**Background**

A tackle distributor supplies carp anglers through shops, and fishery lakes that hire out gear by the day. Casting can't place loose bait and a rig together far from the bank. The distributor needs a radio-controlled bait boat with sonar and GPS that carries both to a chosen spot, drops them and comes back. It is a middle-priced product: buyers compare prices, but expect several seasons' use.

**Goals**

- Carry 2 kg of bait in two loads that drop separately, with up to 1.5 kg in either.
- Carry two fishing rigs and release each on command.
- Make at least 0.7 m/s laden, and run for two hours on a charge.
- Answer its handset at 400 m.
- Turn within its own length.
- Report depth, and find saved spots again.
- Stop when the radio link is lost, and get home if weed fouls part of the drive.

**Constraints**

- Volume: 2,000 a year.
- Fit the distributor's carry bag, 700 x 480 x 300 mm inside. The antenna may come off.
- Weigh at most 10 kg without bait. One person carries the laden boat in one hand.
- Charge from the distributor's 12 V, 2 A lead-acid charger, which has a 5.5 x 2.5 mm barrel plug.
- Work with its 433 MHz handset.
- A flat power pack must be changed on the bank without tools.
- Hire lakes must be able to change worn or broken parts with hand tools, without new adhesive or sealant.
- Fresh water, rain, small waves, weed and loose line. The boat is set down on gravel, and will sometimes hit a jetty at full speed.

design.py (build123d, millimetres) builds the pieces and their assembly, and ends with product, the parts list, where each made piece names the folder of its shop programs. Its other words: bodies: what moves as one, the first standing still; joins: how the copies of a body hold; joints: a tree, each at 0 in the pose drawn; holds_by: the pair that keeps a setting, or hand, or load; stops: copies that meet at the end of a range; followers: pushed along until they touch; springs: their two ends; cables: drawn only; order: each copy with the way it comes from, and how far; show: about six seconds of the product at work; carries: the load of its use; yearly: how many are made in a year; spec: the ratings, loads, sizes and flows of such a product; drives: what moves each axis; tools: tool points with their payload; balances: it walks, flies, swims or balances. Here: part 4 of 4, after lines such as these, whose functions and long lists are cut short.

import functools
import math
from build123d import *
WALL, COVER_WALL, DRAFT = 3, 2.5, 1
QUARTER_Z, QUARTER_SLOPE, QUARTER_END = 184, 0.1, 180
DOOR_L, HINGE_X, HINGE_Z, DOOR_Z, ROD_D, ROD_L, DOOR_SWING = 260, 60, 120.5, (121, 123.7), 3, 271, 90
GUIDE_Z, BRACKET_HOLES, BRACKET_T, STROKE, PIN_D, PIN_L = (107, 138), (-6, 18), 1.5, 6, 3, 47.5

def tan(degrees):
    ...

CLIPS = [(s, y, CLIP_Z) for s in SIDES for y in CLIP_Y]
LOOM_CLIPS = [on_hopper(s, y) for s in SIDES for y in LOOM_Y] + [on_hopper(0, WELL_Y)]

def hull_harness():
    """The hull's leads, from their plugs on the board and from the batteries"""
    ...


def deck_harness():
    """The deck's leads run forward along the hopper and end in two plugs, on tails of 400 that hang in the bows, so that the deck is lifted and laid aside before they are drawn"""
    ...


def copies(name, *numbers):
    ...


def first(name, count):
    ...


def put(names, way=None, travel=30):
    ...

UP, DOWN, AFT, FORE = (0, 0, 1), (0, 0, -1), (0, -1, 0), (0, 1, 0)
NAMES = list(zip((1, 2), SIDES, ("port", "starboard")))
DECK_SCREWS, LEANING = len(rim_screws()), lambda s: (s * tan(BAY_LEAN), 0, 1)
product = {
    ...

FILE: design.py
    # Rails: 12 V from the two 6 V batteries in series, each behind a 15 A fuse and an XT60 plug, through the starboard deck plug (19 A) and the 20 A power switch to J1 (XT60, 30 A), in 1.5 mm2 wire;
    #   2.5 A cruising at 0.7 m/s, 6.7 A flat out at 1 m/s, 15 A for a second with both propellers blocked, 2 A more in a coil's pulse. The controller ramps the motors up and warns of low voltage.
    #   5 V, 0.2 A, from U2 for radio and GPS; 3.3 V, 0.02 A, from U3 for the controller U1.
    #   Charging: one socket, for a 12 V lead-acid charger of 2 A, across both batteries. Its sleeve goes to the pack's minus at J1's plug, and its pin through the 4 A fuse beside it to the switch's
    #   other throw, so it is dead while the boat runs. The breather passes what a sealed battery gives off; the hatches are opened for charging all the same.
    # Motors: H-bridges Q11 to Q14 and Q21 to Q24 (35 A) with gate drivers U4 to U7, plugs J2 and J3 (XT30, 15 A), two 1.5 mm2 wires each; no brake, no encoder.
    #   U1 reads each bridge's shunt (R51, R52), limits it to 7.5 A and stops that motor after a second at the limit; a resettable 5 A fuse (F1, F2) backs this up.
    #   So a fouled propeller blows no battery fuse, and the boat keeps its link and its other motor.
    #   Each motor loses 6 W at 0.8 m/s and 12 W flat out. Its face, bedded in heat paste, passes them to its mount, the air and the wetted stern tube: about 3.5 K a watt.
    # Door locks: Q1 and Q2, 1 A pulses, plugs J4 to J7, fuses F3 and F4 (1.1 A). Rig solenoids: Q3 and Q4, 1.5 A pulses, J8 and J9, fuses F5 and F6 (1.5 A).
    # Lamps: Q5, J10 and J11, fuses F7 and F8 (0.2 A); the two of a side share their poles in the deck plug. Each coil and lamp has a red and a black core.
    # Sonar J12 (USART4) and radio J13 (USART1): four cores, fuses F9 and F10 (0.2 A); GPS (USART3) and compass J16: six cores, fuse F11 (0.2 A).
    #   These fuses reset themselves, and trip at twice their rating, within the plugs' 3 A. The transducer's and the antenna's coaxial leads go to their modules.
    # Deck plugs: port, 12 poles, for lamps, sonar, transducer and the charger's minus; starboard, 9 poles, for lamps, radio and the switch. No other lead joins deck and hull.
    # At the batteries' and the switch's tabs the leads end in push-on 4.8 receptacles
    # Stop: the power switch cuts all drives, and the controller stops the motors when the link is lost.
    "cables": hull_harness() + deck_harness(),
    "order": [
        put(["Hull-1"]),
        *(step for k, s, side in NAMES for step in (  # each drive is built and run on the bench, and goes into the hull whole
            {"group": f"{side} drive", "steps": [
                put([f"Motor mount-{k}"]),
                {"group": f"{side} tube", "steps": [put([f"Stern tube-{k}"]), put([f"Aft bush-{k}"], AFT, 10), put([f"Shaft seal-{k}"], FORE, 12)]}, put([f"@{side} tube"], AFT, 12), put([f"Fore bush-{k}"], FORE, 8),
                put([f"Coupling-{k}", f"Coupling disc-{k}", f"Coupling hub-{k}"], UP), put([f"Motor-{k}", f"Motor spindle-{k}"], FORE, 16), put(copies("Motor screw", 2 * k - 1, 2 * k), AFT, 45),
                put([f"Reverse washer-{k}"], UP),
                {"group": f"{side} shaft", "steps": [put([f"Shaft-{k}"]), put([f"Drive pin-{k}"], (1, 0, 0), 10), put([f"Thrust washer-{k}"], FORE, 120)]}, put([f"@{side} shaft"], AFT, 115),
                put(copies("Set screw", k, k + 2), UP)]},
            {"put": [f"@{side} drive"], "path": [[0, 122, 0], [0, 0, 130]]})),
        put(first("Tube seal", 4), AFT, 115), put(first("Tube strut", 2), AFT, 50),
        put(["Port propeller-1", "Starboard propeller-1"], AFT), put(first("Propeller nut", 2), AFT),
        put(first("Propeller guard", 2), AFT, 50), put(first("Guard screw", 4), DOWN), put(first("Mount screw", 4), UP),
        put(first("Plug seal", 2), DOWN), put(first("Grease plug", 2), DOWN), put(first("Intake cover", 2), DOWN, 55), put(first("Intake screw", 8), DOWN),
        put(["Transducer seal-1"], DOWN), put(["Transducer-1"], DOWN, 50), put(["Transducer nut-1"], UP), put(first("Lock gasket", 4), DOWN), put(first("Lock magnet", 4), DOWN), put(first("Lock screw", 4), UP),
        *(step for k, s, side in NAMES for step in (
            {"group": f"{side} door", "steps": [put([f"Door-{k}"]), put(copies("Keeper", 2 * k - 1, 2 * k), UP), *(put([f"Ejector-{n}", f"Ejector pin-{n}"], DOWN, 10) for n in (2 * k - 1, 2 * k)),
                                                put(copies("Keeper washer", 2 * k - 1, 2 * k), DOWN), put(copies("Keeper nut", 2 * k - 1, 2 * k), DOWN), put([f"Hinge rod-{k}"], AFT, 280)]},
            put([f"@{side} door"], DOWN, 130))),
        put(first("Hinge saddle", 4), DOWN), put(first("Saddle screw", 4), DOWN), put(first("Pin wiper", 2), UP),
        *(step for k, s, side in NAMES for step in (
            {"group": f"{side} release", "steps": [put([f"Solenoid-{k}", f"Plunger-{k}", f"Plunger spring-{k}"]), put([f"Release pin-{k}"], DOWN, 10), put([f"Link pin-{k}"], FORE, 12),
                                                   put([f"Solenoid bracket-{k}"], DOWN, 45), put(copies("Solenoid washer", 2 * k - 1, 2 * k), (-s, 0, 0), 10), put(copies("Solenoid screw", 2 * k - 1, 2 * k), (-s, 0, 0), 10)]},
            put([f"@{side} release"], UP, 60))),
        put(first("Bracket screw", 4), UP), put(first("Pin lifter", 2), AFT, 10), put(first("Stirrup", 2), DOWN), put(first("Stirrup screw", 4), DOWN),
        put(first("Battery tray", 2), UP, 140), put(first("Tray screw", 4), UP), *(put([f"Battery pad-{k}"], LEANING(s), 140) for k, s, _ in NAMES),
        put(["Electronics box-1", "GPS module-1"], UP), put(first("Box screw", 2) + first("GPS screw", 2), UP), put(["Main board-1"], UP), put(first("Board screw", 4), UP), put(["Box cover-1"], UP), put(first("Cover screw", 3), UP),
        *({"put": [f"Cable clip-{k}"], "path": [[4 * s, 0, 0], [0, 0, 160 - z]]} for k, (s, _, z) in enumerate(CLIPS, 1)),
        put(["Port deck socket-1", "Starboard deck socket-1"], UP), put(["Rim gasket-1"], UP), put(["Port deck plug-1", "Starboard deck plug-1"], AFT, 16),
        {"group": "deck", "steps": [
            put(["Deck-1"]), put(first("Deck insert", DECK_SCREWS), DOWN, 10), put(first("Handle insert", 4), UP, 12), put(first("Hatch gasket", 2), UP),
            put(first("Hatch catch", 4), UP, 35), put(first("Catch screw", 4), UP, 40), put(["Breather-1"], DOWN),
            put(copies("Panel seal", 1, 2), AFT), put(copies("Panel seal", 3, 4), (0, 1, tan(DRAFT))), put(copies("Panel seal", 5, 6), (0, -QUARTER_SLOPE, 1)),
            *(put([f"Stern lamp-{k}", f"Stern lens-{k}"], AFT) for k in (1, 2)), *(put([f"Bow lamp-{k}", f"Bow lens-{k}"], (0, 1, tan(DRAFT))) for k in (1, 2)),
            put(copies("Lamp nut", 1, 2), FORE, 16), put(copies("Lamp nut", 3, 4), (0, -1, -tan(DRAFT)), 24),
            put(["Charging socket-1", "Charge fuse-1"], (0, -QUARTER_SLOPE, 1), 35), put(first("Socket nut", 2), (0, QUARTER_SLOPE, -1), 32), put(["Power switch-1", "Switch rocker-1", "Switch boot-1"], (0, -QUARTER_SLOPE, 1)),
            put(["Antenna seal-1"], DOWN), put(["Antenna socket-1"], DOWN), put(["Antenna nut-1"], UP), put(["Sonar module-1", "Radio module-1"], DOWN, 40), put(first("Module screw", 4), DOWN),
            {"group": "hopper", "steps": [put(["Hopper-1"]), put(first("Well insert", 4), DOWN, 10), put(["Well gasket-1"], DOWN), put(first("Loom clip", len(LOOM_CLIPS)), DOWN, 40)]}, put(["@hopper"], DOWN, 40)]},
        put(["@deck"], UP, 80), put(first("Deck screw", DECK_SCREWS) + first("Well screw", 4), DOWN), put(["Divider-1"], UP, 110),
        put(["Port bumper-1"], (-1, 0, 0), 220), put(["Starboard bumper-1"], (1, 0, 0), 220),
        {"group": "handle", "steps": [put(["Handle-1"]), put(["Grip-1"], DOWN), put(first("Grip screw", 3), DOWN)]}, put(["@handle"], UP),
        put(first("Handle screw", 4), UP), put(first("Screw cap", 4), UP), put(["Antenna gasket-1"], UP), put(["Antenna-1"], UP), put(["Socket cap-1"], (0, -QUARTER_SLOPE, 1)),
        *(step for k, s, side in NAMES for step in (
            {"group": f"{side} battery", "steps": [put([f"Battery-{k}"]), put([f"Lifting tape-{k}"], LEANING(s), 55), put([f"Fuse holder-{k}", f"Battery socket-{k}"], AFT)]},
            put([f"@{side} battery"], LEANING(s), 200), put([f"Battery plug-{k}"], LEANING(s), 50))),
        put(["Port hatch-1", "Starboard hatch-1"], UP, 45),
    ],
    "show": [
        {"light": True, "seconds": 0.4},
        {"move": {"port propeller": 1440, "starboard propeller": 1440}, "seconds": 1.8, "steady": True},
        {"move": {"port propeller": 720, "starboard propeller": 2160}, "seconds": 0.9, "steady": True},
        {"move": {"port door": DOOR_SWING, "port release": STROKE}, "seconds": 0.7},
        {"move": {"starboard door": DOOR_SWING, "starboard release": STROKE, "port release": 0}, "seconds": 0.7},
        {"move": {"starboard release": 0, "port propeller": 2160, "starboard propeller": 3600}, "seconds": 1.5, "steady": True},
    ],
    "spec": {"size": [635, 435, None], "grams": 8700, "volts": 12, "watts": 30, "run_hours": 2,
             "loads": [{"on": "Handle-1", "newtons": 110, "way": [0, 0, 1]}]},
}
